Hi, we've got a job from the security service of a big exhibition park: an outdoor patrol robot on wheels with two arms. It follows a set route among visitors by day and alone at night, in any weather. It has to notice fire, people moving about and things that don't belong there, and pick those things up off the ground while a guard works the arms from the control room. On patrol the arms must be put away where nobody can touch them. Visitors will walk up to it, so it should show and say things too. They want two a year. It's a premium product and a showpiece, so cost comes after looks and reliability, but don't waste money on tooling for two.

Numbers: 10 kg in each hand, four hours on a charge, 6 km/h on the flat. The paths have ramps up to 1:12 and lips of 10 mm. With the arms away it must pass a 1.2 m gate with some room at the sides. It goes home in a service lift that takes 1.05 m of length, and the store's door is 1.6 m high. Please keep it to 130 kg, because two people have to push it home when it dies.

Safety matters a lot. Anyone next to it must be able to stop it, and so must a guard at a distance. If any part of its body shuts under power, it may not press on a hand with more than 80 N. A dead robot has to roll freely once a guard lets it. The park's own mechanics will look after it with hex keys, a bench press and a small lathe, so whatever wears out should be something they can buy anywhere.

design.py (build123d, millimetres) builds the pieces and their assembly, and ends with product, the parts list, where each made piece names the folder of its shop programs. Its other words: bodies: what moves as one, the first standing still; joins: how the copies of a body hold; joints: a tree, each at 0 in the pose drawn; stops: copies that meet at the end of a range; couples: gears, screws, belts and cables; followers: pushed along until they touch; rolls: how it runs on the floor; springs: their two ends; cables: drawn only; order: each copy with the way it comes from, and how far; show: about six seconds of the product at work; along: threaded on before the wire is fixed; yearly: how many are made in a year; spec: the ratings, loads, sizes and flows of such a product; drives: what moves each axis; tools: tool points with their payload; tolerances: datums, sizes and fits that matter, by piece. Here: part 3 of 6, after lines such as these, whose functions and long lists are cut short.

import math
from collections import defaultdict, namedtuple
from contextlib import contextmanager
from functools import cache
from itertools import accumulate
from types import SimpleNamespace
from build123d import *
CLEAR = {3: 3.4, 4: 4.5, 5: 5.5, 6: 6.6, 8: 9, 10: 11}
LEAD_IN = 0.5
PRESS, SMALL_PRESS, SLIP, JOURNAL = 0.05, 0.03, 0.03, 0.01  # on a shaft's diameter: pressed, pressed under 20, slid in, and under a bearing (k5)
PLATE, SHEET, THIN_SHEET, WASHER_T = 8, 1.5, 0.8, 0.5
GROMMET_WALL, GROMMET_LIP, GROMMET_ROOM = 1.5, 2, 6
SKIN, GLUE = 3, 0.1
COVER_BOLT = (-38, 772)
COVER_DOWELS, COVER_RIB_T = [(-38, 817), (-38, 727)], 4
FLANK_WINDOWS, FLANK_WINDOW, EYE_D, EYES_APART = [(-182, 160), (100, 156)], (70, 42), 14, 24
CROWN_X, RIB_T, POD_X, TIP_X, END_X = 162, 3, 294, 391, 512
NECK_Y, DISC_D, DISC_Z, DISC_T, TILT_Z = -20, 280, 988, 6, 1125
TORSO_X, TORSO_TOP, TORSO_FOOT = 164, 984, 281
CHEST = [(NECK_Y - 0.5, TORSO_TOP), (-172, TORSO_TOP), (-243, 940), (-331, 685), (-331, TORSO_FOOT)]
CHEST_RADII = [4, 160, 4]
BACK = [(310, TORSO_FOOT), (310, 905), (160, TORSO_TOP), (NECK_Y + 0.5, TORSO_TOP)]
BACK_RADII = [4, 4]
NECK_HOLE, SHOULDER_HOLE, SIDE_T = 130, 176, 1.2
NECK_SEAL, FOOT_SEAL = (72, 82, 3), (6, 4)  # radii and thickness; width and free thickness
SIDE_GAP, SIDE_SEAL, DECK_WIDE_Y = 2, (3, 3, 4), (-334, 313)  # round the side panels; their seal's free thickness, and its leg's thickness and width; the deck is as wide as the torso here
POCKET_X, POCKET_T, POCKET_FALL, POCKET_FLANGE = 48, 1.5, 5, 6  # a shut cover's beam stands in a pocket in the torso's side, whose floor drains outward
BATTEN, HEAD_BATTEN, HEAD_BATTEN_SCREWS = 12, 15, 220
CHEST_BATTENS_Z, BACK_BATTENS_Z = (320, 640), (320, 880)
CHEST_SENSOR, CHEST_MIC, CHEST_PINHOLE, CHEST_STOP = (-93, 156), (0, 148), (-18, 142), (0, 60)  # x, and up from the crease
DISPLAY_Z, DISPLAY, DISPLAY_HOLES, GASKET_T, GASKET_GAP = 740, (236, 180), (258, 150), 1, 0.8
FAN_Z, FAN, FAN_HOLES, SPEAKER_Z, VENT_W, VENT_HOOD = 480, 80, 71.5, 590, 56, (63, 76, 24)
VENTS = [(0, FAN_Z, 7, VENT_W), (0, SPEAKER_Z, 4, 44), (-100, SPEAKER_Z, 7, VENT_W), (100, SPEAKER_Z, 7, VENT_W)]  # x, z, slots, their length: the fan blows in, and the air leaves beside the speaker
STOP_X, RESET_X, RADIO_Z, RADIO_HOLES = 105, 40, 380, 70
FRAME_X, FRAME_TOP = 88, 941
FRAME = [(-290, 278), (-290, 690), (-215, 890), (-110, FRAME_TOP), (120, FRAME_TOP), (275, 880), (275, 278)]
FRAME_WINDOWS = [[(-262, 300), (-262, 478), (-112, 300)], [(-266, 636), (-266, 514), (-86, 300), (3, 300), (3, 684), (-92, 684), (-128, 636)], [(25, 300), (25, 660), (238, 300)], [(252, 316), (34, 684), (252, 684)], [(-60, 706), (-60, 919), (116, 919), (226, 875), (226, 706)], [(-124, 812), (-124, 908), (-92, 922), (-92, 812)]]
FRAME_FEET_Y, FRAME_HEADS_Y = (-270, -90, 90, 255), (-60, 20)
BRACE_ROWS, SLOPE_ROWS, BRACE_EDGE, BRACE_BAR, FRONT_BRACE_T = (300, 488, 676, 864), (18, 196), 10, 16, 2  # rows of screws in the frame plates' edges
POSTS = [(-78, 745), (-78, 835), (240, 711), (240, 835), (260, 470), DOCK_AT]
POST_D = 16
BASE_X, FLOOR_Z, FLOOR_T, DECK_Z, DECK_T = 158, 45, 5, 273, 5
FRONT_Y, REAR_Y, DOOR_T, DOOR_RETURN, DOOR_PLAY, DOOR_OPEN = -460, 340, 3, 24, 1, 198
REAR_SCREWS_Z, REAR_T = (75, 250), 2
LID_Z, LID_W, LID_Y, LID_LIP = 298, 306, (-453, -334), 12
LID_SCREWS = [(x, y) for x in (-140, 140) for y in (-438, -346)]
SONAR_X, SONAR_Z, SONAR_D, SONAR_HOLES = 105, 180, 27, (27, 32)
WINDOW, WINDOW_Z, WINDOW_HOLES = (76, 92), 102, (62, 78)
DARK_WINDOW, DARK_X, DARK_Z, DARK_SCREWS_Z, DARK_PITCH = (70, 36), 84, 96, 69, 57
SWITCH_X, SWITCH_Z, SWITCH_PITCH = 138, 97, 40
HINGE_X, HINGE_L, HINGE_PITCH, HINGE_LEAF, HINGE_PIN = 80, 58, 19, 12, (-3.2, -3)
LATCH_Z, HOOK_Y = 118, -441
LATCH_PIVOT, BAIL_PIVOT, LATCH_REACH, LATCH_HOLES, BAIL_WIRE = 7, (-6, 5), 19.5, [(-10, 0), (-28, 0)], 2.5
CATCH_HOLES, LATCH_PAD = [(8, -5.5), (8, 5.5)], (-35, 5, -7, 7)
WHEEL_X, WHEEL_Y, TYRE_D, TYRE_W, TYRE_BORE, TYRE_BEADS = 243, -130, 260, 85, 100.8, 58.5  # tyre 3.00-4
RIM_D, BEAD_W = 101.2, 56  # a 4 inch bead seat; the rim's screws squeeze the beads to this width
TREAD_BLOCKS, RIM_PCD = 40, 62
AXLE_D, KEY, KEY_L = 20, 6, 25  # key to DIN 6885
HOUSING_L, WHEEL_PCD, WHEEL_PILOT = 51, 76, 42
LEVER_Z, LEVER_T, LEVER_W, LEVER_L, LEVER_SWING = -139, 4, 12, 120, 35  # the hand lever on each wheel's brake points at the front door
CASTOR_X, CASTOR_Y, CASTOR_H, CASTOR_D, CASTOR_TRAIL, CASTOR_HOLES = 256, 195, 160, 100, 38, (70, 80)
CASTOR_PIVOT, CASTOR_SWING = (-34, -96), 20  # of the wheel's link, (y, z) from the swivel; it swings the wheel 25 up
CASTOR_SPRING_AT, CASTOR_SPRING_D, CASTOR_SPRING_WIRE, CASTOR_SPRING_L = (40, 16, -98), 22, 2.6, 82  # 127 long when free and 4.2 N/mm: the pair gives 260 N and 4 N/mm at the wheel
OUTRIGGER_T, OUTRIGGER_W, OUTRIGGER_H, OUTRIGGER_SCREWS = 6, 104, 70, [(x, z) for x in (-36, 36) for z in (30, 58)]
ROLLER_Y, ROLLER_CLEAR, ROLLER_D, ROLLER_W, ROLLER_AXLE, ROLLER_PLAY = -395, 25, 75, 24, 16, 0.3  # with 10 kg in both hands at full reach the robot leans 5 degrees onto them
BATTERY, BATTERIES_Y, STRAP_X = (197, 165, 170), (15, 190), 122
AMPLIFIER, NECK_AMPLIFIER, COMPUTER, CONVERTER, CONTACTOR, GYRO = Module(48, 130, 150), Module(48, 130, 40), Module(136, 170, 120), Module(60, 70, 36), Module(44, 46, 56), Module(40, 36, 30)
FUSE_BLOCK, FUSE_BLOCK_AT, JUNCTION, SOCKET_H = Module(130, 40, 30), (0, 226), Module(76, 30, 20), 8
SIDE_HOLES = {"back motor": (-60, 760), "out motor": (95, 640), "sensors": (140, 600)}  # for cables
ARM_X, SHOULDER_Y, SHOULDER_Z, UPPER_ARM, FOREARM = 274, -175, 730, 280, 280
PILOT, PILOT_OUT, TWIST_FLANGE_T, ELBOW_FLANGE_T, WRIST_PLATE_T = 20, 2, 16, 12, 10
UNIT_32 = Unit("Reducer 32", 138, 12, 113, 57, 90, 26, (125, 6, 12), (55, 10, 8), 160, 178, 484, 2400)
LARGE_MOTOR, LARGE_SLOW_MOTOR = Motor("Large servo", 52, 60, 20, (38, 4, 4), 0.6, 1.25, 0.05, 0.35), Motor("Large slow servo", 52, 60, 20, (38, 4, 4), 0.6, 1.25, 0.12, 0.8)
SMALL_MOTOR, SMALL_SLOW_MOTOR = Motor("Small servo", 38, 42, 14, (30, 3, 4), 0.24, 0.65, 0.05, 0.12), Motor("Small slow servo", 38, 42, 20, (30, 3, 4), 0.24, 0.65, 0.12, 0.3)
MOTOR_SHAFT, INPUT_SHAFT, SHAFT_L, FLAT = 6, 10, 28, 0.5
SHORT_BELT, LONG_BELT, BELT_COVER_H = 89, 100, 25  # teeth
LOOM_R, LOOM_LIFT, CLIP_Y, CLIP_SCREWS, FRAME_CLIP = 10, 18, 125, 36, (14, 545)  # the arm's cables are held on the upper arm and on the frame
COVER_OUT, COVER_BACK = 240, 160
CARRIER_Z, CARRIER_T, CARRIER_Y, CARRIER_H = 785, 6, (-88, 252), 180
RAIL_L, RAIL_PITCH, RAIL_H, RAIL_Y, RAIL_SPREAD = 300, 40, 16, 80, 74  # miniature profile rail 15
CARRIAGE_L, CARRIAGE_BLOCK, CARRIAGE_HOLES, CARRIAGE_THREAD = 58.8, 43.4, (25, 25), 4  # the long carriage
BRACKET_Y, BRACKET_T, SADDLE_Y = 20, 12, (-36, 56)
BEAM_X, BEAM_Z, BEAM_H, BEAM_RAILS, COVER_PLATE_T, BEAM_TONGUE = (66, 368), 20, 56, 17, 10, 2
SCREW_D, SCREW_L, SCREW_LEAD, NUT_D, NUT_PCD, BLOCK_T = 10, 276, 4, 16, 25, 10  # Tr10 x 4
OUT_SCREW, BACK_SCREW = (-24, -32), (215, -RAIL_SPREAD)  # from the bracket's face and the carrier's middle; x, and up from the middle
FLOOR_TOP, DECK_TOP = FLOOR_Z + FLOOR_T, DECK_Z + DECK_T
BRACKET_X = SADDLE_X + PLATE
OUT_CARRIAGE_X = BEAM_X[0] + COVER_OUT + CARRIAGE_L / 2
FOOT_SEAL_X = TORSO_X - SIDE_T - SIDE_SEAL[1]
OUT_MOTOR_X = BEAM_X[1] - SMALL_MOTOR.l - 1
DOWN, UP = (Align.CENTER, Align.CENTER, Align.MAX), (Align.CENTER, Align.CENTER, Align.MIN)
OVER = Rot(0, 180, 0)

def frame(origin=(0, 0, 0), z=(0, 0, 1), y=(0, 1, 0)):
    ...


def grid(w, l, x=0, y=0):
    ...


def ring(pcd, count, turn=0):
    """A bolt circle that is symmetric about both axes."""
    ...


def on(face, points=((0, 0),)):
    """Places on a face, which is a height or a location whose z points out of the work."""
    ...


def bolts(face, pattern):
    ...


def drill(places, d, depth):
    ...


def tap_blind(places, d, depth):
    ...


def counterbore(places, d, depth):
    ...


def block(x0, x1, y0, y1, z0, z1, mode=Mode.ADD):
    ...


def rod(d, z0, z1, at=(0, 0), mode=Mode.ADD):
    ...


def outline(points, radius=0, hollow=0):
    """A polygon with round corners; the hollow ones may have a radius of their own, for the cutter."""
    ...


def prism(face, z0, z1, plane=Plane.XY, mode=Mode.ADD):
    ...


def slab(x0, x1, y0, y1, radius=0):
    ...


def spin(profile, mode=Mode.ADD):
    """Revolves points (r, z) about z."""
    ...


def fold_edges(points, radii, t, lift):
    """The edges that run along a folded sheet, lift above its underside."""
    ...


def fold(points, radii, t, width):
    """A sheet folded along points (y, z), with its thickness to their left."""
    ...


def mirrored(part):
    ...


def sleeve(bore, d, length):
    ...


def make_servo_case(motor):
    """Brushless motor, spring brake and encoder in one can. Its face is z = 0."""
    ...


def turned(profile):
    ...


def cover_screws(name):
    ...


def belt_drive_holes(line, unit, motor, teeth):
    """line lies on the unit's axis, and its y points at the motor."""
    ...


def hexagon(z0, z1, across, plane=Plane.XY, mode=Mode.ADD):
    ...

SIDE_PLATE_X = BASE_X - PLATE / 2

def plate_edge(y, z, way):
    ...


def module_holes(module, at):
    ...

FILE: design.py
# The door is drawn lying: its x is the robot's z, its y the robot's x, and z points into the box.
DOOR_Z = (FLOOR_Z, DECK_Z - 4)
DOOR_HALF = BASE_X + DOOR_PLAY + DOOR_T
DOOR_PATH = [(-DOOR_HALF, DOOR_RETURN), (-DOOR_HALF, 0), (DOOR_HALF, 0), (DOOR_HALF, DOOR_RETURN)], [DOOR_T, DOOR_T], DOOR_T
HINGE_Z = DOOR_Z[1] - 9


def make_box_door():
    spots = lambda points: on(DOOR_T, [(z - sum(DOOR_Z) / 2, x) for x, z in points])
    sonars, darks = [(k * SONAR_X, SONAR_Z) for k in (-1, 0, 1)], grid(2 * DARK_X, 0, 0, DARK_Z)
    with BuildPart() as door:
        fold(*DOOR_PATH, DOOR_Z[1] - DOOR_Z[0])
        drill(spots(sonars), SONAR_D + 1, DOOR_T)
        drill(spots([p for at in sonars for p in grid(*SONAR_HOLES, *at)] + [p for x, _ in darks for p in grid(DARK_PITCH, 0, x, DARK_SCREWS_Z)]), CLEAR[3], DOOR_T)
        drill(spots([p for s in (-1, 1) for p in grid(0, SWITCH_PITCH, s * SWITCH_X, SWITCH_Z)]), CLEAR[4], DOOR_T)
        drill(spots(grid(*WINDOW_HOLES, 0, WINDOW_Z) + [(s * HINGE_X + k * HINGE_PITCH, HINGE_Z) for s in (-1, 1) for k in (-1, 0, 1)]), 3, DOOR_T)
        for (x, z), (w, h) in [((0, WINDOW_Z), (52, 66)), *[(at, (56, 22)) for at in darks]]:
            prism(slab(z - h / 2 - sum(DOOR_Z) / 2, z + h / 2 - sum(DOOR_Z) / 2, x - w / 2, x + w / 2, 3), 0, DOOR_T, mode=Mode.SUBTRACT)
        drill([frame((LATCH_Z + y - sum(DOOR_Z) / 2, s * DOOR_HALF, HOOK_Y - x - FRONT_Y), (0, s, 0), (0, 0, 1)) for s in (-1, 1) for x, y in CATCH_HOLES], 3, DOOR_T)
    return door.part


LID_T = 2
LID_PATH = [(LID_Y[1], LID_Z), (LID_Y[0], LID_Z), (LID_Y[0], LID_Z - LID_LIP - LID_T)], [3], LID_T


def make_box_lid():
    with BuildPart() as lid:
        fold(*LID_PATH, LID_W)
        drill(on(LID_Z, LID_SCREWS), CLEAR[4], LID_T)
    return lid.part


def make_lid_spacer():
    return sleeve(4.3, 8, LID_Z - LID_T - DECK_TOP)


def make_scanner_window():
    with BuildPart() as pane:
        prism(slab(-WINDOW[0] / 2, WINDOW[0] / 2, -WINDOW[1] / 2, WINDOW[1] / 2, 4), 0, 4)
        drill(on(4, grid(*WINDOW_HOLES)), 4.2, 4)
    return pane.part


def make_dark_window():
    with BuildPart() as pane:
        prism(slab(-DARK_WINDOW[0] / 2, DARK_WINDOW[0] / 2, -DARK_WINDOW[1] / 2, DARK_WINDOW[1] / 2, 2), 0, SHEET)
    return pane.part


def make_door_seal():
    """The shut door squeezes it by a third against the floor's edge, and so keeps the latches tight."""
    with BuildPart() as seal:
        block(-150, 150, 0, FLOOR_T, 0, 3)
    return seal.part


def cross_pin(d, length, at, axis, mode=Mode.ADD):
    with Locations(frame(at, axis, (0, 0, 1))):
        Cylinder(d / 2, length, mode=mode)


def hinge_knuckles(which, tab):
    """The hinge's origin is under the deck's front edge, and its pin runs along x."""
    for k in which:
        x, half = k * HINGE_L / 5, HINGE_L / 10 - 0.05
        cross_pin(6, 2 * half, (x, *HINGE_PIN), (1, 0, 0))
        block(x - half, x + half, *tab)


def make_hinge_fixed_leaf():
    with BuildPart() as leaf:
        block(-HINGE_L / 2, HINGE_L / 2, 0, 18, -3, 0)
        hinge_knuckles((-2, 0, 2), (HINGE_PIN[0], 0, -3, 0))
        cross_pin(3, HINGE_L - 1, (0, *HINGE_PIN), (1, 0, 0))
        drill(on(0, grid(2 * HINGE_PITCH, 0, 0, HINGE_LEAF)), 3, 3)
    return leaf.part


def make_hinge_moving_leaf():
    with BuildPart() as leaf:
        block(-HINGE_L / 2, HINGE_L / 2, -2, 0, -20, -6.3)
        hinge_knuckles((-1, 1), (-2, 0, -7, -4))
        cross_pin(3.06, HINGE_L, (0, *HINGE_PIN), (1, 0, 0), Mode.SUBTRACT)
        drill([frame((k * HINGE_PITCH, -2, HINGE_Z - DECK_Z), (0, -1, 0), (0, 0, 1)) for k in (-1, 0, 1)], CLEAR[3], 2)
    return leaf.part


def make_latch_base():
    """The latch stands on z = 0, shut, with its catch toward +x."""
    with BuildPart() as base:
        prism(slab(-33, 4, -5.3, 5.3, 1), 0, 1)
        for s in (-1, 1):
            block(-4, 4, s * 4.3, s * 5.3, 0, LATCH_PIVOT)
            cross_pin(8, 1, (0, s * 4.8, LATCH_PIVOT), (0, 1, 0))
        cross_pin(3, 14, (0, 0, LATCH_PIVOT), (0, 1, 0))
        drill(on(1, LATCH_HOLES), CLEAR[3], 1)
    return base.part


def make_latch_lever():
    with BuildPart() as lever:
        prism(outline([(0, 2), (0, 12.5), (-32, 12.5), (-38, 14.5), (-38, 13.5), (-32, 11.5), (-27, 10.5), (-8, 2)]), -6.5, 6.5, Plane.XZ)
        cross_pin(10.8, 13, (0, 0, LATCH_PIVOT), (0, 1, 0))
        block(-32, 6, -5.5, 5.5, 0, 11.5, Mode.SUBTRACT)
        block(0, 6, -5.5, 5.5, 0, 15, Mode.SUBTRACT)
        cross_pin(3.1, 14, (0, 0, LATCH_PIVOT), (0, 1, 0), Mode.SUBTRACT)
        cross_pin(BAIL_WIRE + 0.1, 14, (BAIL_PIVOT[0], 0, BAIL_PIVOT[1]), (0, 1, 0), Mode.SUBTRACT)
    return lever.part


def make_latch_bail():
    """Drawn 0.4 off its hook, which is what the door's seal gives as the lever goes over centre"""
    (x0, z), x1, half = BAIL_PIVOT, LATCH_REACH + 0.4 + BAIL_WIRE / 2, 10 - BAIL_WIRE / 2
    with BuildPart() as bail:
        with BuildLine():
            path = FilletPolyline(*[(x, y, z) for x, y in ((x0, -5.5), (x0, -half), (x1, -half), (x1, half), (x0, half), (x0, 5.5))], radius=1.6)
        with BuildSketch(Plane(path @ 0, z_dir=path % 0)):
            Circle(BAIL_WIRE / 2)
        sweep(path=path)
    return bail.part


def make_latch_catch():
    """The bail bears on its hook at x = 0."""
    with BuildPart() as catch:
        prism(slab(0, 12.4, -10, 10, 1.5), 0, 1)
        prism(outline([(-1, 0), (2, 0), (2, 1), (0, 1), (0, 7.8), (2.5, 9.4), (2.5, 10.4), (-1, 8.4)]), -5, 5, Plane.XZ)
        drill(on(1, CATCH_HOLES), CLEAR[3], 1)
    return catch.part


def make_latch_pad():
    """It brings the latch level with the door's return."""
    with BuildPart() as pad:
        prism(slab(*LATCH_PAD, 2), 0, DOOR_HALF - BASE_X)
        drill(on(DOOR_HALF - BASE_X, LATCH_HOLES), CLEAR[3], DOOR_HALF - BASE_X)
    return pad.part


def behind_panel(w, h, depth, holes, thread, y=0):
    """A sensor that is screwed to the back of a panel, which is z = 0."""
    with BuildPart() as body:
        prism(slab(-w / 2, w / 2, y - h / 2, y + h / 2, 2), -depth, 0)
        drill(on(0, holes), thread, 8)
    return body.part


def make_front_sonar():
    with BuildPart() as sonar:
        add(behind_panel(36, 41, 22, grid(*SONAR_HOLES), 3))
        rod(SONAR_D, 0, DOOR_T + 1)
        rod(SONAR_D - 8, 0, DOOR_T + 3)
    return sonar.part


def make_rear_sonar():
    return make_front_sonar()


def make_photoelectric_switch():
    with BuildPart() as switch:
        add(behind_panel(66, 48, 20, grid(DARK_PITCH, 0), 3, 17))
        for at in grid(EYES_APART, 0, 0, DARK_Z - DARK_SCREWS_Z):
            rod(EYE_D, 0, DOOR_T - 1, at)
    return switch.part


def make_door_reed_switch():
    """With the door shut it lies 1 from a magnet on the base's side."""
    return behind_panel(16, 52, 20, grid(0, SWITCH_PITCH), 4)


def make_door_magnet():
    return sleeve(0, 10, 3)


def make_laser_scanner():
    with BuildPart() as scanner:
        prism(slab(-49, 49, -14, 14, 3), 0, 4)
        prism(slab(-34, 34, -26, 30, 6), 0, 42)
        rod(50, 42, 84, (0, -2))
        drill(on(4, grid(84, 0)), CLEAR[4], 4)
    return scanner.part


def make_flank_photocell():
    """It is bonded to the inside of the flank, and looks through the window."""
    with BuildPart() as photocell:
        prism(slab(-24, 24, -14, 14, 2), -20, 0)
        for at in grid(EYES_APART, 0):
            rod(EYE_D, 0, SKIN - 1, at)
    return photocell.part


def make_flank_sonar():
    with BuildPart() as sonar:
        spin([(0, -30), (9, -30), (9, 0), (11, 0), (11, 1.5), (0, 1.5)])
    return sonar.part


def make_chest_sensor():
    with BuildPart() as sensor:
        spin([(0, -20), (6, -20), (6, 0), (8, 0), (7, 3), (3, 5), (0, 5)])
    return sensor.part


def make_microphone():
    with BuildPart() as microphone:
        spin([(0, -8), (3, -8), (3, 0), (4.5, 0), (4, 1.5), (0, 1.5)])
    return microphone.part


REAR_FITTINGS = {"Isolator": (-70, 210, 22.4), "Charge socket": (70, 210, 22.4), "Charge fuse": (0, 175, 22.4)}
BUMPER_Z, BUMPER_HOLES, BUMPER_H, BUMPER_L = 110, 240, 70, 120  # its nose lies behind the head's tail
REAR_SONARS = grid(240, 0, 0, 175)


def make_rear_plate():
    with BuildPart() as plate:
        prism(slab(-BASE_X, BASE_X, FLOOR_Z, DECK_TOP, 4), 0, REAR_T)
        drill(on(REAR_T, [(s * SIDE_PLATE_X, z) for s in (-1, 1) for z in REAR_SCREWS_Z] + grid(BUMPER_HOLES, 0, 0, BUMPER_Z)), CLEAR[4], REAR_T)
        drill(on(REAR_T, [(0, BUMPER_Z)]), 10, REAR_T)
        drill(on(REAR_T, REAR_SONARS), SONAR_D + 1, REAR_T)
        drill(on(REAR_T, [p for at in REAR_SONARS for p in grid(*SONAR_HOLES, *at)]), CLEAR[3], REAR_T)
        for x, z, d in REAR_FITTINGS.values():
            drill(on(REAR_T, [(x, z)]), d, REAR_T)
    return plate.part


def make_bumper_strip():
    with BuildPart() as strip:
        half = BUMPER_H / 2
        prism(outline([(-half, 0), (half, 0), (half, BUMPER_L - 30), (half - 15, BUMPER_L), (15 - half, BUMPER_L), (-half, BUMPER_L - 30)], 2), -148, 148, Plane.YZ)
        drill(on(OVER, grid(BUMPER_HOLES, 0)), 4, 9)
    return strip.part


def panel_fitting(profile):
    """A fitting for a 22 mm panel hole: its head stands on z = 0 and its thread goes down."""
    return turned([(0, -30), (11, -30), (11, 0), *profile])


def make_stop_button():
    return panel_fitting([(15, 0), (15, 8), (9, 8), (9, 16), (20, 16), (20, 24), (14, 29), (0, 30)])


def make_reset_button():
    return panel_fitting([(15, 0), (15, 8), (11, 8), (11, 11), (0, 11)])


def make_antenna():
    return panel_fitting([(24, 0), (24, 8), (18, 40), (10, 46), (0, 47)])


def make_radio_stop_receiver():
    return behind_panel(RADIO_HOLES + 14, 56, 24, grid(RADIO_HOLES, 0), 4)

def make_isolator():
    with BuildPart() as switch:
        add(panel_fitting([(20, 0), (20, 8), (0, 8)]))
        block(-4, 4, -19, 19, 8, 26)
    return switch.part


def make_charge_socket():
    return panel_fitting([(15, 0), (15, 14), (0, 14)])


def make_charge_fuse():
    return panel_fitting([(14, 0), (14, 4), (11, 4), (11, 16), (0, 16)])


def make_release_switch():
    with BuildPart() as switch:
        add(panel_fitting([(15, 0), (15, 8), (10, 8), (10, 18), (0, 18)]))
        block(-1, 1, -4, 4, 10, 18, Mode.SUBTRACT)
    return switch.part


def thin_nut(d, across, t):
    with BuildPart() as nut:
        hexagon(0, t, across)
        rod(d, 0, t, mode=Mode.SUBTRACT)
    return nut.part


def make_panel_nut():
    return thin_nut(22, 25, 3)


def make_sensor_nut():
    return thin_nut(18, 24, 4)


def make_battery():
    w, l, h = BATTERY
    with BuildPart() as battery:
        prism(slab(-w / 2, w / 2, -l / 2, l / 2, 5), 0, h)
        for s in (-1, 1):
            block(s * 62, s * w / 2, -l / 2, 34 - l / 2, h - 12, h, Mode.SUBTRACT)
            rod(14, h - 12, h - 3, (s * 80, 17 - l / 2))
    return battery.part


def make_battery_pad():
    with BuildPart() as pad:
        prism(slab(-80, 80, 2 - STRAP_W / 2, STRAP_W / 2 - 2), 0, 5)
    return pad.part


STRAP_W, STRAP_HALF, STRAP_H = 40, BATTERY[0] / 2 + 0.3, BATTERY[2] + 3.5
STRAP_PATH = [(-STRAP_X - 12, 0), (-STRAP_HALF, 0), (-STRAP_HALF, STRAP_H), (STRAP_HALF, STRAP_H), (STRAP_HALF, 0), (STRAP_X + 12, 0)], [2] * 4, SHEET


def make_battery_strap():
    with BuildPart() as strap:
        fold(*STRAP_PATH, STRAP_W)
        drill(on(SHEET, grid(0, 2 * STRAP_X)), CLEAR[5], SHEET)
    return strap.part


TRAY_HALF = BATTERY[1] / 2 + 2 * SHEET
TRAY_PATH = [(-TRAY_HALF, 20), (-TRAY_HALF, 0), (TRAY_HALF, 0), (TRAY_HALF, 20)], [SHEET] * 2, SHEET


def make_battery_tray():
    with BuildPart() as tray:
        fold(*TRAY_PATH, 2 * STRAP_X + 24)
        prism(slab(-80, 80, -62, 62, 20), 0, SHEET, mode=Mode.SUBTRACT)
        drill(on(SHEET, grid(2 * STRAP_X, 0)), CLEAR[5], SHEET)
    return tray.part


def deck_module(module, fins=0):
    w, l, h = module
    with BuildPart() as case:
        prism(slab(-w / 2, w / 2, -l / 2, l / 2, 2), 0, h)
        prism(slab(-12, 12, -l / 2 - 13, l / 2 + 13, 3), 0, 2)
        drill(on(2, module_holes(module, (0, 0))), CLEAR[4], 2)
        for k in range(fins):
            for s in (-1, 1):
                block(s * w / 2, s * (w / 2 - 5), (k + 0.7) * l / (fins + 1) - l / 2, (k + 1.3) * l / (fins + 1) - l / 2, 12, h, Mode.SUBTRACT)
        block(-w / 4, w / 4, -l / 3, l / 3, h, h + SOCKET_H)  # the row of sockets
    return case.part


def make_servo_amplifier():
    return deck_module(AMPLIFIER, 6)


def make_neck_amplifier():
    return deck_module(NECK_AMPLIFIER)


def make_wheel_amplifier():
    return deck_module(AMPLIFIER, 8)


def make_computer():
    return deck_module(COMPUTER, 8)


def make_converter():
    return deck_module(CONVERTER)


def make_contactor():
    return deck_module(CONTACTOR)


def make_fuse_block():
    return deck_module(FUSE_BLOCK)


def make_junction_box():
    return deck_module(JUNCTION)


def make_gyro():
    return deck_module(GYRO)


# ---------------------------------------------------------------- wheels. Along an axle, z = 0 is the side plate's outer face.

HUB_Z = WHEEL_X - BASE_X
AXLE_BEARING = (20, 47, 14)  # 6204, sealed
BEARINGS_Z = (0, HOUSING_L - AXLE_BEARING[2] - 2)
HUB_BOSS = (HOUSING_L + 1, HUB_Z + 15)
AXLE_ENDS = (-PLATE - 32, HUB_BOSS[1] - 1)
KEYS_Z = (AXLE_ENDS[0] + 3 + KEY_L / 2, AXLE_ENDS[1] - 8 - KEY_L / 2)
RIM_Z = HUB_Z + BEAD_W / 2
END_R, JOURNAL_R = (AXLE_D - SLIP) / 2, (AXLE_D + JOURNAL) / 2
AXLE = [
    (0, AXLE_ENDS[0]), (END_R - LEAD_IN, AXLE_ENDS[0]), (END_R, AXLE_ENDS[0] + LEAD_IN), (END_R, -1), (JOURNAL_R, 0), (JOURNAL_R, AXLE_BEARING[2]), (12.5, AXLE_BEARING[2]),
    (12.5, BEARINGS_Z[1]), (JOURNAL_R, BEARINGS_Z[1]), (JOURNAL_R, HOUSING_L - 2), (END_R, HOUSING_L - 1), (END_R, AXLE_ENDS[1] - LEAD_IN), (END_R - LEAD_IN, AXLE_ENDS[1]), (0, AXLE_ENDS[1]),
]
AXLE_HOUSING = [(24, 0), (46, 0), (46, 10), (30, 10), (30, HOUSING_L - 1), (29, HOUSING_L), (20, HOUSING_L), (20, HOUSING_L - 2), (23.49, HOUSING_L - 2), (23.49, 0.5)]  # an N7 seat
HUB_NOSE_D = 28  # it bears on the bearing's inner ring, and leaves a wall over the keyway
HUB = [(10.5, HOUSING_L - 2), (HUB_NOSE_D / 2, HOUSING_L - 2), (HUB_NOSE_D / 2, HUB_Z - BEAD_W / 2 - 4), (58, HUB_Z - BEAD_W / 2 - 4), (58, HUB_Z - BEAD_W / 2), (RIM_D / 2, HUB_Z - BEAD_W / 2), (RIM_D / 2, RIM_Z - 0.5), (45, RIM_Z - 0.5), (45, HUB_BOSS[1]), (AXLE_D / 2, HUB_BOSS[1]), (AXLE_D / 2, HOUSING_L - 1.5)]
RIM = [(14, HUB_BOSS[1]), (44.8, HUB_BOSS[1]), (44.8, RIM_Z), (58, RIM_Z), (58, RIM_Z + 3), (57, RIM_Z + 4), (46, RIM_Z + 4), (39, HUB_BOSS[1] + 5), (14, HUB_BOSS[1] + 5)]
HUB_CAP = [(3.3, 0), (13, 0), (13, 3), (12, 4), (3.3, 4)]


def make_axle():
    with BuildPart() as axle:
        spin(AXLE)
        for z in KEYS_Z:
            with BuildSketch(Plane.XZ.offset(-AXLE_D / 2)):
                with Locations((0, z)):
                    SlotOverall(KEY_L, KEY - 0.02, rotation=90)  # P9
            extrude(amount=3.5, mode=Mode.SUBTRACT)
        tap_blind(on(AXLE_ENDS[1]), 6, 16)
    return axle.part


def make_axle_key():
    with BuildPart() as key:
        with BuildSketch():
            SlotOverall(KEY_L - 0.1, KEY, rotation=90)
        extrude(amount=KEY)
    return key.part


def make_axle_housing():
    with BuildPart() as housing:
        spin(AXLE_HOUSING)
        drill(on(10, ring(WHEEL_PCD, 4)), CLEAR[6], 10)
    return housing.part


def make_axle_bearing_inner():
    return sleeve(AXLE_BEARING[0], 28.6, AXLE_BEARING[2])


def make_axle_bearing_outer():
    return sleeve(28.8, *AXLE_BEARING[1:])


KEYWAY_W, KEYWAY_TO = KEY + 0.04, AXLE_D / 2 + 2.8


def make_wheel_hub():
    with BuildPart() as hub:
        spin(HUB)
        block(-KEYWAY_W / 2, KEYWAY_W / 2, 0, KEYWAY_TO, 0, RIM_Z, Mode.SUBTRACT)
        tap_blind(on(HUB_BOSS[1], ring(RIM_PCD, 4)), 6, 14)
        drill(on(HUB_BOSS[1], [(0, 32), (0, -32), (32, 0), (-32, 0)]), 20, RIM_Z)
    return hub.part


def make_wheel_rim():
    with BuildPart() as rim:
        spin(RIM)
        drill(on(HUB_BOSS[1] + 5, ring(RIM_PCD, 4)), CLEAR[6], 5)
    return rim.part


def make_hub_cap():
    return turned(HUB_CAP)


def make_tyre():
    r, w, bead = TYRE_D / 2, TYRE_W / 2, TYRE_BEADS / 2
    half = [(TYRE_BORE / 2, bead), (60, bead), (72, w - 4), (92, w), (114, w - 4), (r - 4, w - 16), (r, 10)]
    with BuildPart() as tyre:  # drawn as sold: it is stretched onto the hub, and its beads are squeezed between hub and rim
        spin(half + [(x, -z) for x, z in half[::-1]])
        with PolarLocations(r, TREAD_BLOCKS):
            with Locations((0, 0, w - 8), (0, 0, 8 - w)):
                Box(26, 5, 30, mode=Mode.SUBTRACT)
    return tyre.part


def make_wheel_motor_case():
    """Its brake's lever runs in the groove of the end cap, between two studs."""
    end, stud = LEVER_Z - LEVER_T, 3
    with BuildPart() as case:
        spin([(16.2, 5), (WHEEL_PILOT / 2, 5), (WHEEL_PILOT / 2, 0), (45, 0), (45, -56), (41, -56), (41, -112), (38, -112), (38, LEVER_Z + 0.2), (20, LEVER_Z + 0.2), (20, end - 0.2), (24, end - 0.2), (24, -146), (0, -146), (0, -36.2), (18.2, -36.2), (18.2, -29.8), (16.2, -29.8)])
        drill(on(0, ring(WHEEL_PCD, 4)), 6, 16)
        for s in (-1, 1):
            for angle, side in ((0, -1), (LEVER_SWING, 1)):
                at = Vector(32, side * (LEVER_W / 2 + stud)).rotate(Axis.Z, angle)
                rod(2 * stud, end, LEVER_Z + 1, (s * at.X, at.Y))
    return case.part


def make_wheel_brake_lever():
    """Lifted, it holds the brake open, so that a dead robot can be pushed."""
    with BuildPart() as lever:
        prism(slab(-LEVER_L, 0, -LEVER_W / 2, LEVER_W / 2, 4), -LEVER_T / 2, LEVER_T / 2)
        rod(54, -LEVER_T / 2, LEVER_T / 2)
        rod(40.2, -LEVER_T, LEVER_T, mode=Mode.SUBTRACT)
    return lever.part


def make_wheel_motor_output():
    with BuildPart() as output:
        spin([(AXLE_D / 2, 4), (16, 4), (16, -30), (18, -30), (18, -36), (0, -36), (0, -33), (AXLE_D / 2, -33)])
        block(-KEYWAY_W / 2, KEYWAY_W / 2, 0, KEYWAY_TO, -33, 4, Mode.SUBTRACT)
    return output.part


OUTRIGGER_PATH = [(0, OUTRIGGER_H), (0, 0), (CASTOR_X - BASE_X + 50, 0)], [10], OUTRIGGER_T


def make_outrigger():
    with BuildPart() as angle:
        fold(*OUTRIGGER_PATH, OUTRIGGER_W)
        drill(on(frame((0, OUTRIGGER_T, 0), (0, 1, 0), (0, 0, 1)), OUTRIGGER_SCREWS), CLEAR[6], OUTRIGGER_T)
        drill(on(OUTRIGGER_T, grid(*CASTOR_HOLES[::-1], 0, CASTOR_X - BASE_X)), 6, OUTRIGGER_T)
        drill(on(OUTRIGGER_T, [(0, CASTOR_X - BASE_X + 8)]), 56, OUTRIGGER_T)
    return angle.part


CASTOR_AXLE = frame((0, CASTOR_TRAIL, CASTOR_D / 2 - CASTOR_H), (1, 0, 0))
LINK_LINE = Vector(CASTOR_TRAIL, CASTOR_D / 2 - CASTOR_H) - Vector(*CASTOR_PIVOT)
LINK_ANGLE, LINK_R = math.degrees(math.atan2(LINK_LINE.Y, LINK_LINE.X)), 10
SPRING_SEATS = grid(2 * CASTOR_SPRING_AT[0], 0, 0, CASTOR_SPRING_AT[1])


def make_castor_plate():
    with BuildPart() as plate:
        prism(slab(-44, 44, -50, 50, 7), -3, 0)
        spin([(0, -3), (24, -3), (29, -7.5), (6, -7.5), (6, -16.2), (9, -16.2), (7, -19), (0, -19)])
        drill(on(0, grid(*CASTOR_HOLES)), CLEAR[6], 3)
    return plate.part


def make_castor_fork():
    """It carries the link's pivot, the springs' upper seats, and a stud under and over the link on each cheek."""
    (x, y, foot), stud = CASTOR_SPRING_AT, 4
    top = foot + CASTOR_SPRING_L
    with BuildPart() as fork:
        prism(outline([(-46, top), (2, top), (-4, -122), (-46, -122)], 3), -28.3, 28.3, Plane.YZ)
        block(-25.3, 25.3, -60, 60, -130, top, Mode.SUBTRACT)
        prism(outline([(-29, -46), (29, -46), (29, -30), (x + 12, y - 12), (x + 12, y + 14), (-x - 12, y + 14), (-x - 12, y - 12), (-29, -30)], 3), top, top + 3)
        block(-28.3, 28.3, -43, -1, top - 4, top)
        block(-25.3, 25.3, -43, -1, top - 4, top, Mode.SUBTRACT)
        rod(60, top + 3, -7.7)
        rod(12.3, top, 0, mode=Mode.SUBTRACT)
        for at in SPRING_SEATS:
            rod(12, top - 14, top, at)
        cross_pin(8, 56, (0, *CASTOR_PIVOT), (1, 0, 0))
        for angle, side in ((LINK_ANGLE, -1), (LINK_ANGLE + CASTOR_SWING, 1)):
            at = Vector(*CASTOR_PIVOT) + Vector(22, side * (LINK_R + stud)).rotate(Axis.Z, angle)
            for s in (-1, 1):
                cross_pin(2 * stud, 4, (s * 24, at.X, at.Y), (1, 0, 0))
    return fork.part


def make_castor_link():
    x, y, foot = CASTOR_SPRING_AT
    with BuildPart() as link:
        with BuildSketch(Plane.YZ):
            with Locations(Vector(*CASTOR_PIVOT) + LINK_LINE / 2):
                SlotCenterToCenter(LINK_LINE.length, 2 * LINK_R, rotation=LINK_ANGLE)
        extrude(amount=25, both=True)
        block(-x - 12, x + 12, y - 11, y + 11, foot - 4, foot)
        block(-22, 22, -60, 60, -130, 0, Mode.SUBTRACT)
        for at in SPRING_SEATS:
            rod(12, foot, foot + 14, at)
        with Locations(CASTOR_AXLE):
            Cylinder(5, 56)
        cross_pin(8.1, 60, (0, *CASTOR_PIVOT), (1, 0, 0), Mode.SUBTRACT)
    return link.part


def make_castor_spring():
    return sleeve(CASTOR_SPRING_D - 2 * CASTOR_SPRING_WIRE, CASTOR_SPRING_D, CASTOR_SPRING_L)


def make_castor_wheel():
    with BuildPart() as wheel:
        half = [(5.1, 21.8), (11, 21.8), (11, 7), (36, 7), (38, 16), (46, 16), (CASTOR_D / 2, 11)]
        spin(half + [(r, -z) for r, z in half[::-1]])
    return wheel.part


ROLLER_SEAT = ROLLER_W + 2 * ROLLER_PLAY
ROLLER_STUB = [(0, 0), (ROLLER_AXLE / 2 - LEAD_IN, 0), (ROLLER_AXLE / 2, LEAD_IN), (ROLLER_AXLE / 2, ROLLER_SEAT), (11, ROLLER_SEAT), (11, ROLLER_SEAT + 3), (0, ROLLER_SEAT + 3)]


def make_anti_tip_roller():
    return sleeve(ROLLER_AXLE + 0.2, ROLLER_D, ROLLER_W)


def make_roller_axle():
    """A stub with a head, screwed to the inside of the base's side."""
    with BuildPart() as axle:
        spin(ROLLER_STUB)
        tap_blind([OVER], 6, 14)
    return axle.part


# ---------------------------------------------------------------- torso


def shoulder_drive_face():
    """On the frame plate's own outer face; its y points at the motor, which lies above the axis, out of the cables' way."""
    return Pos(SHOULDER_Y, SHOULDER_Z, PLATE / 2)


def on_slope(low, high, x, along):
    """A place on a sloping face of the torso, so far up from its lower corner."""
    up = (Vector(0, *high) - Vector(0, *low)).normalized()
    out = Vector(0, -up.Z, up.Y)
    return frame(Vector(x, *low) + up * along, out if out.Z >= 0 else -out, up)


# The frame plates' edges that the braces lie on, each with its rows of screws
FRONT_EDGES = [(frame((0, FRAME[0][0], 0), (0, -1, 0), (0, 0, 1)), BRACE_ROWS[:3]), (on_slope(FRAME[1], FRAME[2], 0, 0), SLOPE_ROWS)]
REAR_EDGE = frame((0, FRAME[-1][0], 0), (0, 1, 0), (0, 0, 1))
BRACE_X, BRACE_THREAD = FRAME_X - PLATE / 2, (4, 12)


def brace_threads():
    """In the frame plate's own coordinates."""
    return [Plane.YZ.location.inverse() * edge * Pos(0, row) for edge, rows in [*FRONT_EDGES, (REAR_EDGE, BRACE_ROWS)] for row in rows]


def make_frame_plate():
    drive = shoulder_drive_face()
    with BuildPart() as plate:
        prism(outline(FRAME, 4), -PLATE / 2, PLATE / 2)
        for window in FRAME_WINDOWS:
            prism(outline(window, 10), -PLATE, PLATE, mode=Mode.SUBTRACT)
        belt_drive_holes(drive, UNIT_32, LARGE_MOTOR, LONG_BELT)
        drill(on(drive, cover_screws("Pitch belt cover")) + on(PLATE / 2, grid(0, CLIP_SCREWS, *FRAME_CLIP)), 3, PLATE)
        drill(on(PLATE / 2, POSTS), CLEAR[5], PLATE)
        tap_blind([plate_edge(y, DECK_TOP, (0, -1)) for y in FRAME_FEET_Y] + [plate_edge(y, FRAME_TOP, (0, 1)) for y in FRAME_HEADS_Y], 4, 12)
        tap_blind(brace_threads(), *BRACE_THREAD)
    return plate.part


def brace_screws(rows):
    return [p for row in rows for p in grid(2 * BRACE_X, 0, 0, row)]


def cross_bays(face, rows, t):
    """Between every two rows of screws, four windows leave a cross. The sheet stands on the face."""
    for low, high in zip(rows, rows[1:]):
        corners, middle = [(-BRACE_X, low), (BRACE_X, low), (BRACE_X, high), (-BRACE_X, high)], (0, (low + high) / 2)
        for a, b in zip(corners, corners[1:] + corners[:1]):
            bay = outline([a, b, middle]).outer_wire().offset_2d(-BRACE_BAR / 2, Kind.INTERSECTION)
            prism(outline([(v.X, v.Y) for v in bay.vertices()], 5), 0, t, Plane(face), Mode.SUBTRACT)
    drill(on(face * Pos(0, 0, t), brace_screws(rows)), CLEAR[4], t)


BRACE_END = (FRONT_EDGES[1][0] * Pos(0, SLOPE_ROWS[1] + BRACE_EDGE)).position
BRACE_PATH = [(FRAME[0][0], BRACE_ROWS[0] - BRACE_EDGE), FRAME[1], (BRACE_END.Y, BRACE_END.Z)], [FRONT_BRACE_T], FRONT_BRACE_T


def make_front_brace():
    """With the rear brace it closes the two frame plates to a box, which carries an arm's sideways moment down to the deck."""
    with BuildPart() as brace:
        fold(*BRACE_PATH, 2 * FRAME_X)
        for edge, rows in FRONT_EDGES:
            cross_bays(edge, rows, FRONT_BRACE_T)
    return brace.part


def make_rear_brace():
    with BuildPart() as brace:
        prism(slab(-FRAME_X, FRAME_X, BRACE_ROWS[0] - BRACE_EDGE, BRACE_ROWS[-1] + BRACE_EDGE, 2), 0, SHEET)
        cross_bays(Location(), BRACE_ROWS, SHEET)
    return brace.part


POST_L = TORSO_X - SIDE_T - FRAME_X


def make_post():
    with BuildPart() as post:
        rod(POST_D, 0, POST_L)
        tap_blind([OVER, Pos(0, 0, POST_L)], 5, 14)
    return post.part


def batten_spots():
    """The middle (y, z) of each batten behind the chest and the back."""
    inset = SHEET + BATTEN / 2
    return [(CHEST[-1][0] + inset, z) for z in CHEST_BATTENS_Z] + [(BACK[0][0] - inset, z) for z in BACK_BATTENS_Z]


def batten(size, half, screws_apart=0):
    with BuildPart() as bar:
        block(-half, half, -size / 2, size / 2, -size / 2, size / 2)
        tap_blind([frame((s * half, 0, 0), (s, 0, 0)) for s in (-1, 1)], 4, 12)
        if screws_apart:
            drill(on(size / 2, grid(screws_apart, 0)), 4, size)
    return bar.part


def make_panel_batten():
    return batten(BATTEN, TORSO_X - SIDE_T)


def make_head_batten():
    return batten(HEAD_BATTEN, CROWN_X, HEAD_BATTEN_SCREWS)


def beam_slot():
    return slab(BRACKET_Y - 46, BRACKET_Y + COVER_BACK + 2, CARRIER_Z - 56, CARRIER_Z + 53, 6)


def pocket_mouth(wall=0, rise=0):
    """High for the beam and its nut, and long for the lead screw, which stays inside as the saddle runs aft."""
    y0, y1, y2 = BRACKET_Y - 46 - wall, BRACKET_Y + 2 + wall, BRACKET_Y + OUT_SCREW[0] + COVER_BACK + SCREW_D + wall
    z0, z1, z2 = CARRIER_Z - 56 + rise - wall, CARRIER_Z + OUT_SCREW[1] + SCREW_D + wall, CARRIER_Z + 53 + wall
    return outline([(y0, z0), (y2, z0), (y2, z1), (y1, z1), (y1, z2), (y0, z2)], 4 + wall, 10 - wall)


def make_left_beam_pocket():
    x, at = TORSO_X - SIDE_T, Plane.YZ.offset
    with BuildPart() as pocket:
        loft([at(POCKET_X - POCKET_T) * pocket_mouth(POCKET_T, POCKET_FALL), at(x) * pocket_mouth(POCKET_T)])
        prism(pocket_mouth(POCKET_FLANGE), x - 2, x, Plane.YZ)
        loft([at(POCKET_X) * pocket_mouth(0, POCKET_FALL), at(x) * pocket_mouth()], mode=Mode.SUBTRACT)
    return pocket.part


def make_right_beam_pocket():
    return mirrored(make_left_beam_pocket())


def torso_side(gap):
    """The opening between chest, back and deck, less a gap all round."""
    ends = [(y, DECK_TOP + gap) for y, _ in (BACK[0], CHEST[-1])]
    edges = fold_edges([ends[0], *BACK[1:3], *CHEST[1:-1], ends[1]], [r + (r < 10) * 2 * SIDE_GAP * (gap > SIDE_GAP) for r in BACK_RADII + CHEST_RADII], SHEET, SHEET + gap)
    return Face(Wire(edges + [Edge.make_line(edges[-1] @ 1, edges[0] @ 0)]))


def make_left_side_seal():
    """An angle of sponge rubber round the side panel's edge, which chest, back and deck squeeze by a third. Its leg is cut away at the battens."""
    (t, leg, width), x = SIDE_SEAL, TORSO_X - SIDE_T
    with BuildPart() as seal:
        prism(torso_side(SIDE_GAP - t), x - leg, TORSO_X, Plane.YZ)
        prism(torso_side(SIDE_GAP), x, TORSO_X, Plane.YZ, Mode.SUBTRACT)
        prism(torso_side(SIDE_GAP + width), x - leg, x, Plane.YZ, Mode.SUBTRACT)
        for y, z in batten_spots():
            block(0, x, y - BATTEN, y + BATTEN, z - BATTEN / 2, z + BATTEN / 2, Mode.SUBTRACT)
    return seal.part


def make_right_side_seal():
    return mirrored(make_left_side_seal())


def make_side_panel():
    with BuildPart() as panel:
        prism(torso_side(SIDE_GAP), -SIDE_T / 2, SIDE_T / 2)
        drill(on(SIDE_T, [(SHOULDER_Y, SHOULDER_Z)]), SHOULDER_HOLE, 2 * SIDE_T)
        prism(pocket_mouth(), -SIDE_T, SIDE_T, mode=Mode.SUBTRACT)
        drill(on(SIDE_T, POSTS), CLEAR[5], 2 * SIDE_T)
        drill(on(SIDE_T, batten_spots()), CLEAR[4], 2 * SIDE_T)
        drill(on(SIDE_T, carrier_posts()), 10, 2 * SIDE_T)
        drill(on(SIDE_T, SIDE_HOLES.values()), 12, 2 * SIDE_T)
        drill(on(SIDE_T, [SIDE_HOLES["back motor"]]), 14 + GROMMET_ROOM, 2 * SIDE_T)
    return panel.part


CHEST_SENSOR_AT, CHEST_MIC_AT, CHEST_PINHOLE_AT, CHEST_STOP_AT = (on_slope(CHEST[3], CHEST[2], *spot) for spot in (CHEST_SENSOR, CHEST_MIC, CHEST_PINHOLE, CHEST_STOP))
*STOPS_AT, RESET_AT, WIRELESS_AT = (on_slope(BACK[1], BACK[2], x, 60) for x in (-STOP_X, STOP_X, RESET_X, -RESET_X))
RELEASE_AT = on_slope(BACK[1], BACK[2], 0, 115)
CHEST_PATH, BACK_PATH = (CHEST, CHEST_RADII, SHEET), (BACK, BACK_RADII, SHEET)


def back_face(z):
    return frame((0, BACK[0][0], z), (0, 1, 0), (0, 0, 1))


def make_chest_panel():
    with BuildPart() as chest:
        fold(*CHEST_PATH, 2 * TORSO_X)
        drill(on(TORSO_TOP, [(0, NECK_Y)]), NECK_HOLE, SHEET)
        drill([CHEST_SENSOR_AT], 12.2, SHEET)
        drill([CHEST_MIC_AT], 6.2, SHEET)
        drill([CHEST_PINHOLE_AT], 2.5, SHEET)
        drill([CHEST_STOP_AT], 22.4, SHEET)
    return chest.part


def make_back_panel():
    with BuildPart() as back:
        fold(*BACK_PATH, 2 * TORSO_X)
        drill(on(TORSO_TOP, [(0, NECK_Y)]), NECK_HOLE, SHEET)
        drill([*STOPS_AT, RESET_AT, WIRELESS_AT, RELEASE_AT], 22.4, SHEET)
        prism(slab(-DISPLAY[0] / 2, DISPLAY[0] / 2, -DISPLAY[1] / 2, DISPLAY[1] / 2, 3), -SHEET, 0, Plane(back_face(DISPLAY_Z)), Mode.SUBTRACT)
        drill(on(back_face(DISPLAY_Z), grid(*DISPLAY_HOLES)), CLEAR[4], SHEET)
        drill(on(back_face(FAN_Z), grid(FAN_HOLES, FAN_HOLES)) + on(back_face(SPEAKER_Z), grid(FAN_HOLES, 0)) + on(back_face(RADIO_Z), grid(RADIO_HOLES, 0)), CLEAR[4], SHEET)
        for x, z, count, w in VENTS:
            for k in range(count):
                y = 9 * (k - (count - 1) / 2)
                prism(slab(x - w / 2, x + w / 2, y - 2.5, y + 2.5, 2), -SHEET, 0, Plane(back_face(z)), Mode.SUBTRACT)
    return back.part


def make_vent_hood():
    """It stands on the back panel over a set of slots, and is open only below."""
    w, h, depth = VENT_HOOD
    side = lambda wall: outline([(-h / 2 - wall, -wall), (h / 2 - wall, -wall), (h / 2 - wall, 6 - wall / 2), (h / 2 - 18 - wall / 2, depth - wall), (-h / 2 - wall, depth - wall)])
    with BuildPart() as hood:
        prism(side(0), -w / 2, w / 2, Plane.YZ)
        prism(side(2.5), 2.5 - w / 2, w / 2 - 2.5, Plane.YZ, Mode.SUBTRACT)
    return hood.part


def make_foot_seal():
    """Chest and back panel each stand on one, and squeeze it by a quarter."""
    with BuildPart() as seal:
        block(-FOOT_SEAL_X, FOOT_SEAL_X, -FOOT_SEAL[0] / 2, FOOT_SEAL[0] / 2, 0, FOOT_SEAL[1])
    return seal.part


def make_neck_seal():
    """Half of a dam round the neck's hole, under the disc; its legs close the seam between chest and back."""
    inner, outer, t = NECK_SEAL
    with BuildPart() as seal:
        rod(2 * outer, 0, t)
        block(-TORSO_X, TORSO_X, 0, outer - inner, 0, t)
        rod(2 * inner, 0, t, mode=Mode.SUBTRACT)
        block(-TORSO_X, TORSO_X, -outer, 0, 0, t, Mode.SUBTRACT)
    return seal.part


def make_display_gasket():
    """The display's screws squeeze it by a fifth."""
    (w, h), half = DISPLAY, DISPLAY_HOLES[0] / 2 + 7
    with BuildPart() as gasket:
        prism(slab(-half, half, -h / 2 - 10, h / 2 + 10, 2), 0, GASKET_T)
        prism(slab(-w / 2, w / 2, -h / 2, h / 2, 3), 0, GASKET_T, mode=Mode.SUBTRACT)
        drill(on(GASKET_T, grid(*DISPLAY_HOLES)), CLEAR[4], GASKET_T)
    return gasket.part


def make_touch_display():
    with BuildPart() as display:
        add(behind_panel(DISPLAY_HOLES[0] + 14, DISPLAY[1] + 20, 20, grid(*DISPLAY_HOLES), 4))
        prism(slab(1 - DISPLAY[0] / 2, DISPLAY[0] / 2 - 1, 1 - DISPLAY[1] / 2, DISPLAY[1] / 2 - 1, 3), 0, 3)
    return display.part


def make_fan():
    with BuildPart() as fan:
        add(behind_panel(FAN, FAN, 25, grid(FAN_HOLES, FAN_HOLES), 4))
        rod(FAN - 4, -25, 0, mode=Mode.SUBTRACT)
        rod(30, -23, -2)
        with PolarLocations(0, 3):
            Box(FAN - 2, 4, 3, align=DOWN)
    return fan.part


def make_speaker():
    with BuildPart() as speaker:
        add(behind_panel(FAN_HOLES + 12, 66, 9, grid(FAN_HOLES, 0), 4))
        rod(36, -26, -9)
        spin([(0, 0), (29, 0), (8, -8), (0, -6)], Mode.SUBTRACT)
    return speaker.part


# ---------------------------------------------------------------- cover carriers

RAIL_HOLES = [RAIL_PITCH * k for k in range(-3, 4)]
SADDLE_CARRIAGE_Y = BRACKET_Y + BRACKET_T / 2
MOTOR_POST_Y, END_POST_Y = SADDLE_Y[0] - BLOCK_T, SADDLE_Y[1] + COVER_BACK
POST_SCREWS_Z = (BACK_SCREW[1] - 17, BACK_SCREW[1] + 17)


def rail_section(play):
    w, waist = 7.5 + play, 6.3 + play
    half = [(w, -play), (w, 4.5), (waist, 5.8), (waist, 6.8), (w, 8), (w, 10 + play)]
    return outline(half + [(-x, z) for x, z in half[::-1]])


def make_profile_rail():
    with BuildPart() as rail:
        prism(rail_section(0), -RAIL_L / 2, RAIL_L / 2, Plane.XZ)
        drill(on(10, [(0, y) for y in RAIL_HOLES]), 3.5, 10)
        drill(on(10, [(0, y) for y in RAIL_HOLES]), 6, 4.5)
    return rail.part


def make_rail_carriage():
    with BuildPart() as carriage:
        block(-16, 16, -CARRIAGE_BLOCK / 2, CARRIAGE_BLOCK / 2, 4, RAIL_H)
        block(-15.5, 15.5, -CARRIAGE_L / 2, CARRIAGE_L / 2, 4, RAIL_H - 0.6)
        prism(rail_section(0.1), -CARRIAGE_L, CARRIAGE_L, Plane.XZ, Mode.SUBTRACT)
        drill(on(RAIL_H, grid(*CARRIAGE_HOLES)), 3, CARRIAGE_THREAD)
    return carriage.part


def carrier_posts():
    """The screws (y, z) of the lead screw's two posts, beside the lower rail."""
    return [(y + BLOCK_T / 2, CARRIER_Z + z) for y in (MOTOR_POST_Y, END_POST_Y) for z in POST_SCREWS_Z]


def make_carrier_plate():
    top = CARRIER_T / 2
    with BuildPart() as plate:
        prism(slab(*CARRIER_Y, CARRIER_Z - CARRIER_H / 2 - 12, CARRIER_Z + CARRIER_H / 2, 6), -top, top)
        prism(beam_slot(), -top, top, mode=Mode.SUBTRACT)
        drill(on(top, [(SHOULDER_Y, SHOULDER_Z)]), SHOULDER_HOLE + GROMMET_ROOM, CARRIER_T)
        drill(on(top, [(RAIL_Y + y, CARRIER_Z + s * RAIL_SPREAD) for y in RAIL_HOLES for s in (-1, 1)]), 3, CARRIER_T)
        drill(on(top, POSTS[:4]), CLEAR[5], CARRIER_T)
        drill(on(top, carrier_posts()), CLEAR[4], CARRIER_T)
        drill(on(top, [SIDE_HOLES["back motor"]]), 14, CARRIER_T)
    return plate.part


def lead_post(motor):
    """It stands on the carrier plate (y = 0) over the lower rail; x is up from the lead screw."""
    reach = BACK_SCREW[0] - TORSO_X - CARRIER_T
    with BuildPart() as post:
        prism(slab(-24, 24, 0, reach + 20, 1.5), -BLOCK_T / 2, BLOCK_T / 2)
        prism(slab(-10, 10, -5, 14, 3.2), -BLOCK_T, BLOCK_T, mode=Mode.SUBTRACT)
        face = Pos(0, reach, BLOCK_T / 2)
        drill([face], PILOT + 0.1 if motor else SCREW_D + 0.4, BLOCK_T)
        if motor:
            drill(bolts(face, SMALL_MOTOR.bolts), CLEAR[3], BLOCK_T)
        tap_blind(on(frame((0, 0, 0), (0, -1, 0), (0, 0, 1)), grid(34, 0)), 4, 10)
    return post.part


def make_motor_post():
    return lead_post(True)


def make_end_post():
    return lead_post(False)


BRACKET_SCREWS_Z = (-42, -14, 14, 42)


def make_saddle():
    top = PLATE / 2
    with BuildPart() as saddle:
        prism(slab(*SADDLE_Y, -CARRIER_H / 2 - 2, CARRIER_H / 2 + 2, 4), -top, top)
        prism(slab(BRACKET_Y - 46, BRACKET_Y - 0.5, -52, 53, 4.2), -top, top, mode=Mode.SUBTRACT)
        drill(on(top, [p for s in (-1, 1) for p in grid(*CARRIAGE_HOLES, SADDLE_CARRIAGE_Y, s * RAIL_SPREAD)]), CLEAR[3], PLATE)
        drill(on(top, [(SADDLE_CARRIAGE_Y, z) for z in BRACKET_SCREWS_Z]), CLEAR[5], PLATE)
    return saddle.part


def out_carriage_holes():
    return [p for s in (-1, 1) for p in grid(*CARRIAGE_HOLES, OUT_CARRIAGE_X, BEAM_Z + s * BEAM_RAILS)]


def out_block_holes():
    return grid(0, 18, OUT_MOTOR_X - BLOCK_T / 2, OUT_SCREW[1])


def nut_holes(x, y):
    return grid(0, NUT_PCD, x, y)


def make_bracket():
    """x as the robot's, y up from the carrier's middle."""
    top, nut = BRACKET_T / 2, (BACK_SCREW[0], BACK_SCREW[1])
    with BuildPart() as bracket:
        prism(outline([(BRACKET_X, -92), (240, -92), (300, -56), (BEAM_X[1], -56), (BEAM_X[1], 58), (BRACKET_X, 58)], 4.2), -top, top)
        prism(slab(222, 300, -40, 42, 12), -top, top, mode=Mode.SUBTRACT)
        drill(on(top, [nut]), NUT_D + 0.2, BRACKET_T)
        drill(on(top, nut_holes(*nut)), 3, BRACKET_T)
        drill(on(top, out_carriage_holes()), CLEAR[3], BRACKET_T)
        drill(on(top, out_block_holes()), CLEAR[4], BRACKET_T)
        tap_blind([plate_edge(BRACKET_X, z, (-1, 0)) for z in BRACKET_SCREWS_Z], 5, 12)
    return bracket.part


def make_motor_block():
    with BuildPart() as mount:
        prism(slab(-18, 18, 0, 20 - OUT_SCREW[0], 1.5), -BLOCK_T / 2, BLOCK_T / 2)
        face = Pos(0, -OUT_SCREW[0], BLOCK_T / 2)
        drill([face], PILOT + 0.1, BLOCK_T)
        drill(bolts(face, SMALL_MOTOR.bolts), CLEAR[3], BLOCK_T)
        tap_blind(on(frame((0, 0, 0), (0, -1, 0), (0, 0, 1)), grid(18, 0)), 4, 10)
    return mount.part


BEAM_Y = BRACKET_Y - RAIL_H - PLATE / 2
BEAM_RAIL_X = sum(BEAM_X) / 2
BEAM_END_Z = (-20, 0, 20)


def make_beam():
    with BuildPart() as beam:
        ends = BEAM_X[0], BEAM_X[1] + BEAM_TONGUE
        prism(slab(*ends, -BEAM_H / 2, BEAM_H / 2), -PLATE / 2, PLATE / 2)
        drill(on(PLATE / 2, [(BEAM_RAIL_X + x, s * BEAM_RAILS) for x in RAIL_HOLES for s in (-1, 1)]), 3, PLATE)
        tap_blind([plate_edge(x, z, (s, 0)) for x, s in zip(ends, (-1, 1)) for z in BEAM_END_Z], 4, 14)
    return beam.part


def make_nut_block():
    """x as the robot's y, y up from the carrier's middle."""
    nut = (BRACKET_Y + OUT_SCREW[0], OUT_SCREW[1])
    with BuildPart() as mount:
        prism(slab(nut[0] - 16, BRACKET_Y - 4, nut[1] - 17, BEAM_Z + BEAM_H / 2, 3), -PLATE / 2, PLATE / 2)
        drill(on(PLATE / 2, [nut]), NUT_D + 0.2, PLATE)
        drill(on(PLATE / 2, nut_holes(*nut)), 3, PLATE)
        drill(on(PLATE / 2, [(BEAM_Y, BEAM_Z + z) for z in BEAM_END_Z]), CLEAR[4], PLATE)
    return mount.part

def make_left_cover_plate():
    """The beam's end sits in its groove, whose walls take the cover's twist off the screws."""
    top = COVER_PLATE_T / 2
    with BuildPart() as plate:
        prism(slab(-62, BRACKET_Y + 14, 714, 840, 10), -top, top)
        block(BEAM_Y - PLATE / 2 - 0.05, BEAM_Y + PLATE / 2 + 0.05, 700, 850, -top, BEAM_TONGUE - top, Mode.SUBTRACT)
        drill(on(top, [COVER_BOLT]), 8, COVER_PLATE_T)
        drill(on(top, COVER_DOWELS), 7.98, COVER_PLATE_T)
        counterbore(on(top, [(BEAM_Y, CARRIER_Z + BEAM_Z + z) for z in BEAM_END_Z]), 4, COVER_PLATE_T)
    return plate.part


def make_right_cover_plate():
    return mirrored(make_left_cover_plate())


def make_screw_motor():
    with BuildPart() as case:
        add(make_servo_case(SMALL_SLOW_MOTOR))
    return case.part


def make_lead_screw():
    with BuildPart() as spindle:
        rod(12, -20, -6)
        rod(MOTOR_SHAFT, -6, 3)
        rod(SCREW_D, 3, SCREW_L)
    return spindle.part


def make_lead_nut():
    with BuildPart() as nut:
        prism(slab(-9, 9, -16, 16, 5), 0, 4)
        rod(NUT_D, -8, 0)
        rod(SCREW_D + 0.2, -8, 4, mode=Mode.SUBTRACT)
        drill(on(4, nut_holes(0, 0)), CLEAR[3], 4)
    return nut.part


# ---------------------------------------------------------------- laying out
# Everything that comes in pairs is laid out for the left side; with now.side = -1 the same words lay out the right.

COPIES, BODIES, SCREWS, GROMMETS = defaultdict(list), defaultdict(list, frame=[]), {}, {}
JOINS, JOINTS, STOPS, SPRINGS, COUPLES, FOLLOWERS, DRIVES, TOOLS, CABLES, WHEELS, ORDER = ([] for _ in range(11))
now = SimpleNamespace(side=1, steps=ORDER)
OUT, IN, AFT, FORE, ABOVE, BELOW = Vector(1, 0, 0), Vector(-1, 0, 0), Vector(0, 1, 0), Vector(0, -1, 0), Vector(0, 0, 1), Vector(0, 0, -1)
CAP, BUTTON, TAPPING, SET = "Cap screw", "Button screw", "Tapping screw", "Set screw"


def sides():
    for now.side in (1, -1):
        yield now.side
    now.side = 1


def sided(name):
    return f"{'left' if now.side > 0 else 'right'} {name}"


def point(v):
    return [round(c, 4) for c in (now.side * v.X, v.Y, v.Z)]


def way(place):
    return place.z_axis.direction


def upright(x):
    """The place of a plate that stands along the robot."""
    return Plane.YZ.offset(x).location


def lay(name, place, body="frame", flip="x"):
    """One more copy. On the right side it takes the mirrored place, turned over about the axis in which the piece is symmetric."""
    if now.side < 0:
        origin, y, z = (Vector(-v.X, v.Y, v.Z) for v in (place.position, place.y_axis.direction, way(place)))
        place = frame(origin, -z if flip == "z" else z, -y if flip == "y" else y)
    COPIES[name].append(place)
    BODIES[body].append(f"{name}-{len(COPIES[name])}")
    return BODIES[body][-1]


def last(name):
    return f"{name}-{len(COPIES[name])}"


def put(copies, source=None, travel=0, **more):
    copies = [copies] if isinstance(copies, str) else copies
    now.steps.append({"put": copies, **({"from": point(source), "travel": travel} if travel else {}), **more})


def fit(name, place, body="frame", travel=0, source=None, flip="x"):
    """Lays a copy and puts it in, along its own z unless told otherwise."""
    copy = lay(name, place, body, flip)
    put(copy, source or way(place), travel)
    return copy


def screws(kind, d, length, places, body="frame", travel=0, lock=False, round_about=None, locked_by="thread lock", **more):
    """Screws that stand round_about a place, under something else, are brought in from the side."""
    name = f"{kind} {'' if kind == TAPPING else 'M'}{d}x{length}" + f" with {locked_by}" * (lock or length <= 2 * d)
    SCREWS[name] = kind, d, length
    laid = [lay(name, place, body) for place in places]
    if round_about is None:
        put(laid, way(places[0]), travel or length + 10, **more)
    else:
        for copy, place in zip(laid, places):
            put(copy, path=[point(way(place) * (length + 1)), point((place.position - round_about.position).normalized() * 40)])
    return laid
